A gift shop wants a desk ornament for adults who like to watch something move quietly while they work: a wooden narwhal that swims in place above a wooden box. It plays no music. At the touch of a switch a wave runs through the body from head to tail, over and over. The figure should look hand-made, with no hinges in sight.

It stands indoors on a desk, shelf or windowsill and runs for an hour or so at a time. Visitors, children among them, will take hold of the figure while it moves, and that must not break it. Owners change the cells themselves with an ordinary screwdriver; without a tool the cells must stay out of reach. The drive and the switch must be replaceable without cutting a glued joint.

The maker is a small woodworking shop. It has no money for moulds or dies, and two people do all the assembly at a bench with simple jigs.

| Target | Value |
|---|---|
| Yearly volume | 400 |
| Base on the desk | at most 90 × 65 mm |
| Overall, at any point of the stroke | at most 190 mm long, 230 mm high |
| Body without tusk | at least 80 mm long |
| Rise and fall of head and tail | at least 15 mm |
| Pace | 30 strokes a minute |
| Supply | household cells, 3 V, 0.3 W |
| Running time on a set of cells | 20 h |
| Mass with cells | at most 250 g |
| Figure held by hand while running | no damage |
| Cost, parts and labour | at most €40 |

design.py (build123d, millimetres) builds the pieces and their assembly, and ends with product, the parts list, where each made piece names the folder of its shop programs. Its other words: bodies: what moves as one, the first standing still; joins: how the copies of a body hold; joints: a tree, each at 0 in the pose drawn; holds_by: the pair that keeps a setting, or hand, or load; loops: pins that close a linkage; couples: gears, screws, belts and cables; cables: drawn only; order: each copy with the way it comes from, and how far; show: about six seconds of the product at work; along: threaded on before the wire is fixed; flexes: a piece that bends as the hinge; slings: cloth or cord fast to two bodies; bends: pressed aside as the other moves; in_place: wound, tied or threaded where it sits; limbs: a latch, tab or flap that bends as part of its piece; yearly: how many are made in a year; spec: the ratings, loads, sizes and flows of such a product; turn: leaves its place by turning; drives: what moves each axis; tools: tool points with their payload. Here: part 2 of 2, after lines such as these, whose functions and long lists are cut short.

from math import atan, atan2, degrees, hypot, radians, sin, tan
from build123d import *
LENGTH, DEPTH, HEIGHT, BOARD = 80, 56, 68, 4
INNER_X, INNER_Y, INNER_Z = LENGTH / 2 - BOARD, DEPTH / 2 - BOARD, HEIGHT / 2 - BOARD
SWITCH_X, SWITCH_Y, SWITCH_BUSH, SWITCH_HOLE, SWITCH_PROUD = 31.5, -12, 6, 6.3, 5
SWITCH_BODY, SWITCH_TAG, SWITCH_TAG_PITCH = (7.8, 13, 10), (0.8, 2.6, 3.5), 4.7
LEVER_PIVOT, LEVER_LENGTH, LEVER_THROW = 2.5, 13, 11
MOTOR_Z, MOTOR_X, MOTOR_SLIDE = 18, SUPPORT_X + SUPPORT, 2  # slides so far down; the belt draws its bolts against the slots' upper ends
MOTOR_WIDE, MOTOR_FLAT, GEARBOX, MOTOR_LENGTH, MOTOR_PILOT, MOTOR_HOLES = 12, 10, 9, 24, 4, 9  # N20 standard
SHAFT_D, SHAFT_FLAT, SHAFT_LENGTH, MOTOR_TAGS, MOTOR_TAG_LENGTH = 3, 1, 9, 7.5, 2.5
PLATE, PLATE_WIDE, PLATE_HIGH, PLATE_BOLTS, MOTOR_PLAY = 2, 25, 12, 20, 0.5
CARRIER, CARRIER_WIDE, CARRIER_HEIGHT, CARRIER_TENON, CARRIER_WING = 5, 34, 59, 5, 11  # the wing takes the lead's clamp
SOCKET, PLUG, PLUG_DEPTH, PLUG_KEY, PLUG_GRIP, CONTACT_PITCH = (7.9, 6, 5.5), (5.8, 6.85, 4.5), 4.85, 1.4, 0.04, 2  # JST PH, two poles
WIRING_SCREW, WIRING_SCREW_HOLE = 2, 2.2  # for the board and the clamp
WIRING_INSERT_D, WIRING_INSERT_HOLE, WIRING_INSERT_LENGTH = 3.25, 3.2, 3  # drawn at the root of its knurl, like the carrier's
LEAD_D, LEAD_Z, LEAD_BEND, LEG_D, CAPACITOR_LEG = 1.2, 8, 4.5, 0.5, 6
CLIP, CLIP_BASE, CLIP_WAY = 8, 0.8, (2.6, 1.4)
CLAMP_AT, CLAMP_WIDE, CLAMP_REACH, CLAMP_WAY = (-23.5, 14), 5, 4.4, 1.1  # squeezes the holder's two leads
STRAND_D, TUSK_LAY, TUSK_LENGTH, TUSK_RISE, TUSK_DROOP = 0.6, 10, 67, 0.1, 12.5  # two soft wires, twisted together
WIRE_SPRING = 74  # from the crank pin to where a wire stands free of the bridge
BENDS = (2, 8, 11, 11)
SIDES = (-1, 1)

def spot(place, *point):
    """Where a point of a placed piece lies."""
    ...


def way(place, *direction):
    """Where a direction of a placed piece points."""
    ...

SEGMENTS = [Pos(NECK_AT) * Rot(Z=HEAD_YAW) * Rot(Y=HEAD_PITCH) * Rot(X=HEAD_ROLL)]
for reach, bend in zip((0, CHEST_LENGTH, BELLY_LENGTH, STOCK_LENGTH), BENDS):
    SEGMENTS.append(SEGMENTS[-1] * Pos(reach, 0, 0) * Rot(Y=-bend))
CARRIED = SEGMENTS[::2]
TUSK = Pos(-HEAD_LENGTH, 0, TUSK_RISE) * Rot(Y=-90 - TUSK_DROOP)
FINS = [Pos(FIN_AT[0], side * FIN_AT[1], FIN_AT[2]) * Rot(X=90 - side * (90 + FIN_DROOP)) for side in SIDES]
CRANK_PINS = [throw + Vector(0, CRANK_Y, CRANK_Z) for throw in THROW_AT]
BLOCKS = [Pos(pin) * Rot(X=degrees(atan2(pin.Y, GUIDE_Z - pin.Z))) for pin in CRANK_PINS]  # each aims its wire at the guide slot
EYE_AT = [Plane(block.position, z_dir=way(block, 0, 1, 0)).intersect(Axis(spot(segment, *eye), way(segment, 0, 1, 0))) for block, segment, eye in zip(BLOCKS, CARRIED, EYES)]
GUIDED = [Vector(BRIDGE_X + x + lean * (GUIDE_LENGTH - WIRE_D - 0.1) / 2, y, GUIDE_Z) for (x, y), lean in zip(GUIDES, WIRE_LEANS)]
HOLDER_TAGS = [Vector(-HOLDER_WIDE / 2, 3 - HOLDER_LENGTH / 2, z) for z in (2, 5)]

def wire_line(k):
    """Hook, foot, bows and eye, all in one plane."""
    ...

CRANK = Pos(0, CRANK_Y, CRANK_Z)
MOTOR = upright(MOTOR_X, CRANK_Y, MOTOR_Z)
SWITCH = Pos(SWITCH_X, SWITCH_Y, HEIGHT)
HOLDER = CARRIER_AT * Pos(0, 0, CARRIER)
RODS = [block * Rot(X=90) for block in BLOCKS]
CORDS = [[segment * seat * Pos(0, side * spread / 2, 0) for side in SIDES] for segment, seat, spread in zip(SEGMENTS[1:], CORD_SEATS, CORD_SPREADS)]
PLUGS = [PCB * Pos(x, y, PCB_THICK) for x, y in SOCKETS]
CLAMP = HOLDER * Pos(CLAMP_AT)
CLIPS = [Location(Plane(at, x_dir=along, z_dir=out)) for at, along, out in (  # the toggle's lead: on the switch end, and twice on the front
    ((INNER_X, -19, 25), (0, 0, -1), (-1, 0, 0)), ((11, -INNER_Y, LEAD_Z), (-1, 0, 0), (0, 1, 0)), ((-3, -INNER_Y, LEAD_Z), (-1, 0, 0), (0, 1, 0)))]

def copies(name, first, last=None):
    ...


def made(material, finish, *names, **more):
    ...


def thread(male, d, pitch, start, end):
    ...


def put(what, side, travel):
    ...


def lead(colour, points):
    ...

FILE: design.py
def clipped(k, side):
    """A lead's way through a clip."""
    return [(spot(CLIPS[k], end * CLIP / 4, side * CLIP_WAY[0] / 4, CLIP_BASE + CLIP_WAY[1] / 2), way(CLIPS[k], 1, 0, 0)) for end in SIDES]


def plugged(k, side):
    """A lead's way from the middle of the box, in a quarter turn up into a plug."""
    end = spot(PLUGS[k], side * CONTACT_PITCH / 2, 0, SOCKET[2] / 2)
    return [((end.X + LEAD_BEND, end.Y, LEAD_Z), -X), ((end.X, end.Y, LEAD_Z + LEAD_BEND), Z), (end, Z)]


def switch_lead(side):
    """From a tag down the switch end, through the bulkhead's notch and along the front."""
    tag = spot(SWITCH, 1, -(1 + side) / 2 * SWITCH_TAG_PITCH, -BOARD - SWITCH_BODY[2] - SWITCH_TAG[2] / 2)
    notch = (MOTOR_X + PLATE, 0.7 - INNER_Y, LEAD_Z + side * CLIP_WAY[0] / 4)
    return lead("red", [(tag, -Z), *clipped(0, side), (notch, -X), *clipped(1, side), *clipped(2, side), ((-14 + side, -16, LEAD_Z), (-0.6, 1, 0)), *plugged(0, side)])


def motor_lead(colour, side):
    tag = spot(MOTOR, side * (MOTOR_TAGS / 2 + 0.8), 0, -MOTOR_LENGTH - MOTOR_TAG_LENGTH / 2)
    return lead(colour, [(tag, -Z), ((-13, 2 * side - 6, LEAD_Z), (-1, 0.6, 0)), *plugged(1, side)])


def cell_lead(colour, tag, side):
    """Up through the clamp, over in a loop that unrolls as the floor is drawn, and down to its plug."""
    clamped = [spot(CLAMP, CLAMP_REACH + side * LEAD_D / 2, end * CLAMP_WIDE / 2, LEAD_D / 2) for end in SIDES]
    loop = [(clamped[1] + (0, -LEAD_BEND, LEAD_BEND + 2), -Y), (clamped[1] + (0, -2 * LEAD_BEND, 0), -Z)]
    rise, *rest = plugged(2, side)
    return lead(colour, [(spot(HOLDER, *tag) - X * 1.5, Z), *[(at, Z) for at in clamped], *loop, (Vector(rise[0]) + (LEAD_BEND, 0, LEAD_BEND), -Z), rise, *rest])


X, Y, Z = Vector(1, 0, 0), Vector(0, 1, 0), Vector(0, 0, 1)
WIRES = ("front", "middle", "tail")
TRUNK, CORD_NAMES = ("Head-1", "Chest-1", "Belly-1", "Stock-1", "Tail-1"), ("Neck cord", "Chest cord", "Spine cord", "Tail cord")
# The body's joints and their bend from straight, positive with the back hollow
SPINE = [("neck", "chest", "head", 1, -8, 8), ("shoulder", "belly", "chest", 1, -16.5, 12), ("waist", "belly", "stock", -1, -12, 16), ("tail root", "stock", "tail", -1, -15, 18)]
LEVER = way(Rot(X=-LEVER_THROW), 0, 0, 1)
TOGGLE, GEARMOTOR = "toggle switch MTS-102, 3 A, M6 bush", "N20 gear motor 3 V 0.3 W, 200:1, 30 rpm"
CORD = {"bought": "nylon monofilament 0.7, cut 12 long", "material": "PA6", "finish": "#2a1c14 plastic", "flexible": True}

product = {
    "name": "Swimming narwhal automaton",
    "yearly": 400,
    "pieces": {
        **made("walnut", "walnut", "Front panel", "Back panel", "End panel", "Lid", "Floor", "Post", "Bridge bar", "Head", "Chest", "Belly", "Stock", "Tail", "Fin"),
        **made("beech", "beech", "Cheek", "Bulkhead", "Cell carrier", "Block", "Block cap"),
        **made("brass C360", "brass", "Bush"),
        **made("aluminium 6061-T6", "aluminium", "Crank pulley", "Motor pulley"),
        **made("stainless steel 304", "stainless steel", "Crank", "Motor plate"),
        **made("stainless spring steel 301", "stainless steel", "Front wire", "Middle wire", "Tail wire", flexible=True),
        **made("mild steel S235", "blackened steel", "Tusk strand", flexible=True, set=True),
        **made("FR4", "green plastic", "Junction board"),
        "Panel pin": {"bought": "panel pin nail 1 x 10", "material": "stainless steel 304", "finish": "stainless steel"},
        "Block pin": {"bought": "panel pin nail 1 x 6", "material": "stainless steel 304", "finish": "stainless steel"},
        "Flank pin": {"bought": "round-head escutcheon pin nail 1 x 6, nickel-plated brass", "material": "brass C260", "finish": "nickel"},
        **{name: CORD for name in CORD_NAMES},
        "Motor": {"bought": GEARMOTOR, "finish": "zinc steel", "grams": 10, "threads": [thread(False, 1.6, 0.35, [side * MOTOR_HOLES / 2, 0, 0], [side * MOTOR_HOLES / 2, 0, -3]) for side in SIDES]},
        "Motor shaft": {"bought": GEARMOTOR, "finish": "steel", "grams": 1},
        "Motor screw": {"bought": "ISO7045 M1.6x4"},
        "Plate bolt": {"bought": "ISO4762 M2x6"},
        "Plate washer": {"bought": "ISO7089 M2"},
        "Crank washer": {"bought": "ISO7089 M2"},
        "Set screw": {"bought": "ISO4026 M2x3"},
        "Belt": {"bought": "polyurethane round drive belt 27 x 1.5, 85 Shore A", "material": "TPU", "finish": "#d07020 plastic"},
        "Capacitor": {"bought": "ceramic capacitor 100 nF 50 V", "finish": "#c8862a plastic", "grams": 0.2},
        "Fuse": {"bought": "resettable PTC fuse 1206, holds 0.5 A, trips at 1 A", "finish": "black plastic", "grams": 0.02},
        "Socket": {"bought": "JST PH socket S2B-PH-SM4-TB, 2 A", "material": "PA6", "finish": "white plastic", "grams": 0.3},
        "Plug": {"bought": "JST PH plug PHR-2 with crimp contacts, 2 A", "material": "PA6", "finish": "white plastic", "grams": 0.15},
        "Wiring screw": {"bought": "ISO7045 M2x4"},
        "Wiring insert": {"bought": "knurled brass insert for wood M2 x 3, for a 3.2 hole", "material": "brass C360", "finish": "brass", "threads": [thread(False, WIRING_SCREW, 0.4, [0, 0, 0], [0, 0, -WIRING_INSERT_LENGTH])]},
        "Lead clamp": {"bought": "screw-down nylon cable clamp for twin lead 2.4 x 1.2", "material": "PA6", "finish": "white plastic"},
        "Lead clip": {"bought": "self-adhesive wire clip 8 x 8", "material": "PA6", "finish": "white plastic"},
        "Insert": {"bought": "knurled brass insert for wood M3 x 5, for a 4.2 hole", "material": "brass C360", "finish": "brass", "threads": [thread(False, 3, 0.5, [0, 0, 0], [0, 0, CARRIER])]},
        "Back screw": {"bought": "countersunk cross-head screw ISO 7046 M3 x 8", "material": "bolt steel 23MnB4", "finish": "blackened steel", "threads": [thread(True, 3, 0.5, [0, 0, -1.3], [0, 0, -8])]},
        "Cell holder": {"bought": "battery holder 2 x AA with springs and solder tags", "material": "ABS", "finish": "black plastic", "grams": 8},
        "Holder screw": {"bought": "WOOD 2x5"},
        "Cell": {"bought": "CELL AA", "grams": 23},
        "Switch": {"bought": TOGGLE, "finish": "chrome", "grams": 3.5, "threads": [thread(True, SWITCH_BUSH, 0.75, [0, 0, -BOARD], [0, 0, SWITCH_PROUD])]},
        "Switch lever": {"bought": TOGGLE, "finish": "chrome", "grams": 0.6},
        "Switch washer": {"bought": "switch washer 6.3 x 10 x 0.3", "material": "stainless steel 304", "finish": "chrome"},
        "Switch nut": {"bought": "knurled switch nut M6 x 0.75", "material": "brass C360", "finish": "chrome", "threads": [thread(False, SWITCH_BUSH, 0.75, [0, 0, 0], [0, 0, 2.8])]},
    },
    "bodies": {
        "box": ["Front panel-1"],
        "switch lever": ["Switch lever-1"],
        "motor shaft": ["Motor shaft-1", "Motor pulley-1", "Set screw-2"],
        "crank": ["Crank-1", "Crank washer-1", "Crank pulley-1", "Set screw-1"],
        **{f"{name} block": [f"Block-{k}", f"Block cap-{k}", *copies("Block pin", 2 * k - 1, 2 * k), f"{name.title()} wire-1"] for k, name in enumerate(WIRES, 1)},
        "head": ["Head-1", *copies("Tusk strand", 2), "Flank pin-1"],
        "chest": ["Chest-1", *copies("Fin", 2), *copies("Neck cord", 2)],
        "belly": ["Belly-1", "Flank pin-2", *copies("Chest cord", 2)],
        "stock": ["Stock-1", *copies("Spine cord", 2)],
        "tail": ["Tail-1", "Flank pin-3", *copies("Tail cord", 2)],
    },
    "joins": [
        ["Back panel-1", "End panel-2", "glue"], *[[wall, "Lid-1", "glue"] for wall in ("Back panel-1", "End panel-2")],  # the front, the head end and the bulkhead are only pinned, and come out for service
        *[[post, other, "glue"] for post in copies("Post", 2) for other in ("Lid-1", "Bridge bar-1")],
        ["Cheek-1", "End panel-1", "glue"], ["Bush-1", "Cheek-1", "glue"], ["Bush-2", "Bulkhead-1", "glue"],
        ["Cell carrier-1", "Floor-1", "glue"],
        *[[insert, "Cell carrier-1", "press"] for insert in (*copies("Insert", 2), "Wiring insert-3")], *[[insert, "Cheek-1", "press"] for insert in copies("Wiring insert", 2)],
        *[[cell, "Cell holder-1", "snap"] for cell in copies("Cell", 2)],
        ["Capacitor-1", "Motor-1", "solder"],
        *[[part, "Junction board-1", "solder"] for part in (*copies("Socket", 3), "Fuse-1")],
        *[[f"Plug-{k}", f"Socket-{k}", "press"] for k in (1, 2, 3)],
        ["Lead clip-1", "End panel-2", "glue"], *[[clip, "Front panel-1", "glue"] for clip in copies("Lead clip", 2, 3)],
        ["Set screw-1", "Crank pulley-1", "glue"], ["Set screw-2", "Motor pulley-1", "glue"], *[[screw, "Motor-1", "glue"] for screw in copies("Motor screw", 2)],  # removable threadlocker
        *[[f"{name.title()} wire-1", f"Block-{k}", "glue"] for k, name in enumerate(WIRES, 1)],
        *[[fin, "Chest-1", "glue"] for fin in copies("Fin", 2)],
        [*copies("Tusk strand", 2), "glue"], *[[strand, "Head-1", "glue"] for strand in copies("Tusk strand", 2)],  # a drop seals the tusk's tip
        *[[cord, segment, "glue"] for k, name in enumerate(CORD_NAMES) for cord in copies(name, 2) for segment in TRUNK[k:k + 2]],
    ],
    "joints": [
        {"name": "crank", "type": "hinge", "on": "box", "moves": "crank", "at": CRANK.position, "axis": -X},
        {"name": "motor", "type": "hinge", "on": "box", "moves": "motor shaft", "at": MOTOR.position, "axis": -X},
        {"name": "switch", "type": "hinge", "on": "box", "moves": "switch lever", "at": spot(SWITCH, 0, 0, LEVER_PIVOT), "axis": X, "range": [0, 2 * LEVER_THROW], "holds_by": ["Switch lever-1", "Switch-1"]},
        *[{"name": f"{name} rock", "type": "hinge", "on": "crank", "moves": f"{name} block", "at": pin, "axis": X} for name, pin in zip(WIRES, CRANK_PINS)],
        {"name": "middle eye", "type": "ball", "on": "middle spring", "moves": "belly", "at": EYE_AT[1], "axis": way(SEGMENTS[2], 0, 1, 0), "range": {"tilt": [-24, 12], "lean": [-12, 12], "turn": [-30, 8]}},
        *[{"name": name, "type": "hinge", "on": on, "moves": moves, "at": place.position, "axis": way(place, 0, side, 0), "range": [low - bend, high - bend], "flexes": f"{cord}-1"}
          for (name, on, moves, side, low, high), place, bend, cord in zip(SPINE, SEGMENTS[1:], BENDS, CORD_NAMES)],
    ],
    "slings": [[f"{cord}-2", on, moves] for (_, on, moves, *_), cord in zip(SPINE, CORD_NAMES)],  # each joint's second cord bends with the first
    # The wires spring: the outer ones along the figure, as it arches and stretches, the middle one across it.
    "limbs": [{"name": f"{name} spring", "of": f"{name.title()} wire-1", "box": [[-20, WIRE_SPRING, -2], [20, 2 * WIRE_SPRING, 2]], "at": spot(RODS[k], wire_line(k).position_at(WIRE_SPRING - 1, position_mode=PositionMode.LENGTH)), "axis": way(BLOCKS[k], *axis), "range": limits}
              for k, (name, axis, limits) in enumerate(zip(WIRES, (Y, X, Y), ([-9, 3], [-8, 10], [-5.5, 4.5])))],
    "loops": [
        *[{"type": "slot", "between": [f"{name} block", "box"], "at": at, "axis": X, "along": way(place, 0, 0, 1)} for name, place, at in zip(WIRES, BLOCKS, GUIDED)],
        {"type": "ball", "between": ["front spring", "head"], "at": EYE_AT[0], "axis": way(SEGMENTS[0], 0, 1, 0)},
        {"type": "ball", "between": ["tail spring", "tail"], "at": EYE_AT[2], "axis": way(SEGMENTS[4], 0, 1, 0)},
    ],
    "bends": [[f"{name.title()} wire-1", "Bridge bar-1"] for name in WIRES],
    "couples": [{"follows": "motor", "drive": "crank", "between": ["Crank pulley-1", "Motor pulley-1"], "belt": "Belt-1"}],
    # The crank needs about 7 mN m. The belt slips at 22 when new and 15 when relaxed, long before the motor stalls at 70, so in mid-stroke a held wire pushes with under 4 N.
    "drives": [{"joint": "crank", "by": ["Motor-1", "Motor shaft-1"], "rated": 0.014, "peak": 0.022, "speed": 180}],
    # Supply: one rail, 3 V from two AA cells; the motor draws 60 mA, 0.3 A stalled. No driver, brake or sensor.
    # Holder plus > plug 3 > PTC fuse on the board > plug 1 > toggle (the only stop) > plug 1 > plug 2 > motor, 100 nF across it > plug 2 > plug 3 > holder minus.
    # The leads are 26 AWG, soldered to their parts on the bench. The holder's are clamped to the carrier; with the floor drawn they have 35 to spare, so it can be laid down and unplugged.
    "cables": [*[switch_lead(side) for side in SIDES], motor_lead("red", -1), motor_lead("black", 1), cell_lead("red", HOLDER_TAGS[0], -1), cell_lead("black", HOLDER_TAGS[1], 1)],
    "order": [
        {"group": "motor", "steps": [{"put": ["Motor-1", "Motor shaft-1"]}, put(["Capacitor-1"], -X, 10), put(["Motor plate-1"], X, 12), put(copies("Motor screw", 2), X, 8),
                                     put(["Motor pulley-1"], X, 10), put(["Set screw-2"], Y, 7)]},
        {"group": "crank", "steps": [{"put": ["Crank-1"]}, put(["Crank washer-1"], X, 12)]},
        {"group": "drive", "steps": [
            {"put": ["Bulkhead-1"]}, put(["Bush-2"], -X, 6), put(["@motor"], -Z, 26), put(copies("Plate washer", 2), -X, 6), put(copies("Plate bolt", 2), -X, 12),
            put(["@crank"], -X, 16), put(["Crank pulley-1"], X, 12), put(["Set screw-1"], Y, 7),
            {"put": ["Belt-1"], "in_place": "wound"}]},  # an endless ring, stretched over the pulleys' rims
        {"group": "board", "steps": [{"put": ["Junction board-1"]}, put(copies("Socket", 3), X, 6), put(["Fuse-1"], X, 6)]},
        {"group": "head end", "steps": [
            {"put": ["Cheek-1"]}, put(copies("Wiring insert", 2), X, 6), put(["Bush-1"], X, 6), put(["End panel-1"], -X, 10), put(["@board"], X, 6), put(copies("Wiring screw", 2), X, 8)]},
        {"group": "lid", "steps": [
            {"put": ["Lid-1"]}, put(copies("Post", 2), Z, 10), put(["Bridge bar-1"], Z, 8), put(copies("Panel pin", 21, 22), Z, 12),
            {"put": ["Switch-1", "Switch lever-1"], "path": [-Z * 9.2, -LEVER * 12]}, *[{"put": [ring], "path": [Z * 5.2, LEVER * 12]} for ring in ("Switch washer-1", "Switch nut-1")]]},
        *[{"group": f"{name} rod", "steps": [{"put": [f"Block-{k}"]}, put([f"{name.title()} wire-1"], way(place, 0, 0, 1), 6)]} for k, (name, place) in enumerate(zip(WIRES, RODS), 1)],
        {"group": "tusk", "steps": [{"put": ["Tusk strand-1"]}, {"put": ["Tusk strand-2"], "in_place": "wound"}]},
        {"group": "figure", "steps": [
            {"put": ["Head-1"]},
            *[step for cord, segment, ahead, (place, _) in zip(CORD_NAMES, TRUNK[1:], SEGMENTS, CORDS) for step in (put(copies(cord, 2), way(ahead, 1, 0, 0), 8), put([segment], way(place, 1, 0, 0), 8))],
            *[put([f"Fin-{k}"], way(SEGMENTS[1] * place, 0, 1, 0), 6) for k, place in enumerate(FINS, 1)],
            put(["@tusk"], way(SEGMENTS[0] * TUSK, 0, 0, 1), 8)]},
        {"group": "floor", "steps": [
            {"put": ["Cell carrier-1"]}, put([*copies("Insert", 2), "Wiring insert-3"], -Y, 8), put(["Cell holder-1"], -Y, 10), put(copies("Holder screw", 2), -Y, 18),
            put(["Lead clamp-1"], -Y, 6), put(["Wiring screw-3"], -Y, 8), put(["Floor-1"], -Z, 8), put(copies("Cell", 2), -Y, 18)]},
        {"group": "front", "steps": [{"put": ["Front panel-1"]}, put(copies("Lead clip", 2, 3), Y, 6)]},
        # The front and the head end stay off until the rods hang on the crank. Each rod springs up, eye first, through lid and bridge, and is swung onto its throw.
        {"put": ["Back panel-1"]}, put(["End panel-2"], X, 10), put(["Lead clip-1"], -X, 4), put(["@lid"], Z, 25), put(["@drive"], -Y, 60), put(copies("Panel pin", 23, 24), Z, 12),
        *[{"put": [f"@{name} rod"], "turn": {"at": at, "axis": X, "angle": 12}, "path": [-Z * 110]} for name, at in zip(WIRES, GUIDED)],
        *[step for k, place in enumerate(RODS, 1) for step in (put([f"Block cap-{k}"], way(place, 0, 0, 1), 8), put(copies("Block pin", 2 * k - 1, 2 * k), way(place, 0, 0, 1), 8))],
        put(["@head end"], -X, 12), put(copies("Plug", 2), -Z, 8), put(["@front"], -Y, 10),
        put(copies("Panel pin", 4), -X, 12), put(copies("Panel pin", 5, 8), X, 12), put(copies("Panel pin", 9, 20), Z, 12),
        put(["@figure"], -Y, 30), *[put([f"Flank pin-{k}"], way(place, 0, 1, 0), 10) for k, place in enumerate(CARRIED, 1)],
        put(["Plug-3"], -Z, 8), put(["@floor"], -Z, 66), put(copies("Back screw", 2), Y, 10),
    ],
    "show": [{"move": {"switch": 2 * LEVER_THROW}, "seconds": 0.6}, {"move": {"crank": 720, "middle eye.lean": 0}, "seconds": 4, "steady": True}, {"move": {"switch": 0}, "seconds": 0.6}],
    "tools": [{"on": "Tusk strand-1", "at": spot(SEGMENTS[0] * TUSK, 0, 0, TUSK_LENGTH), "payload_kg": 0}],
    "spec": {"grams": 180, "volts": 3, "watts": 0.3, "run_hours": 20},
}
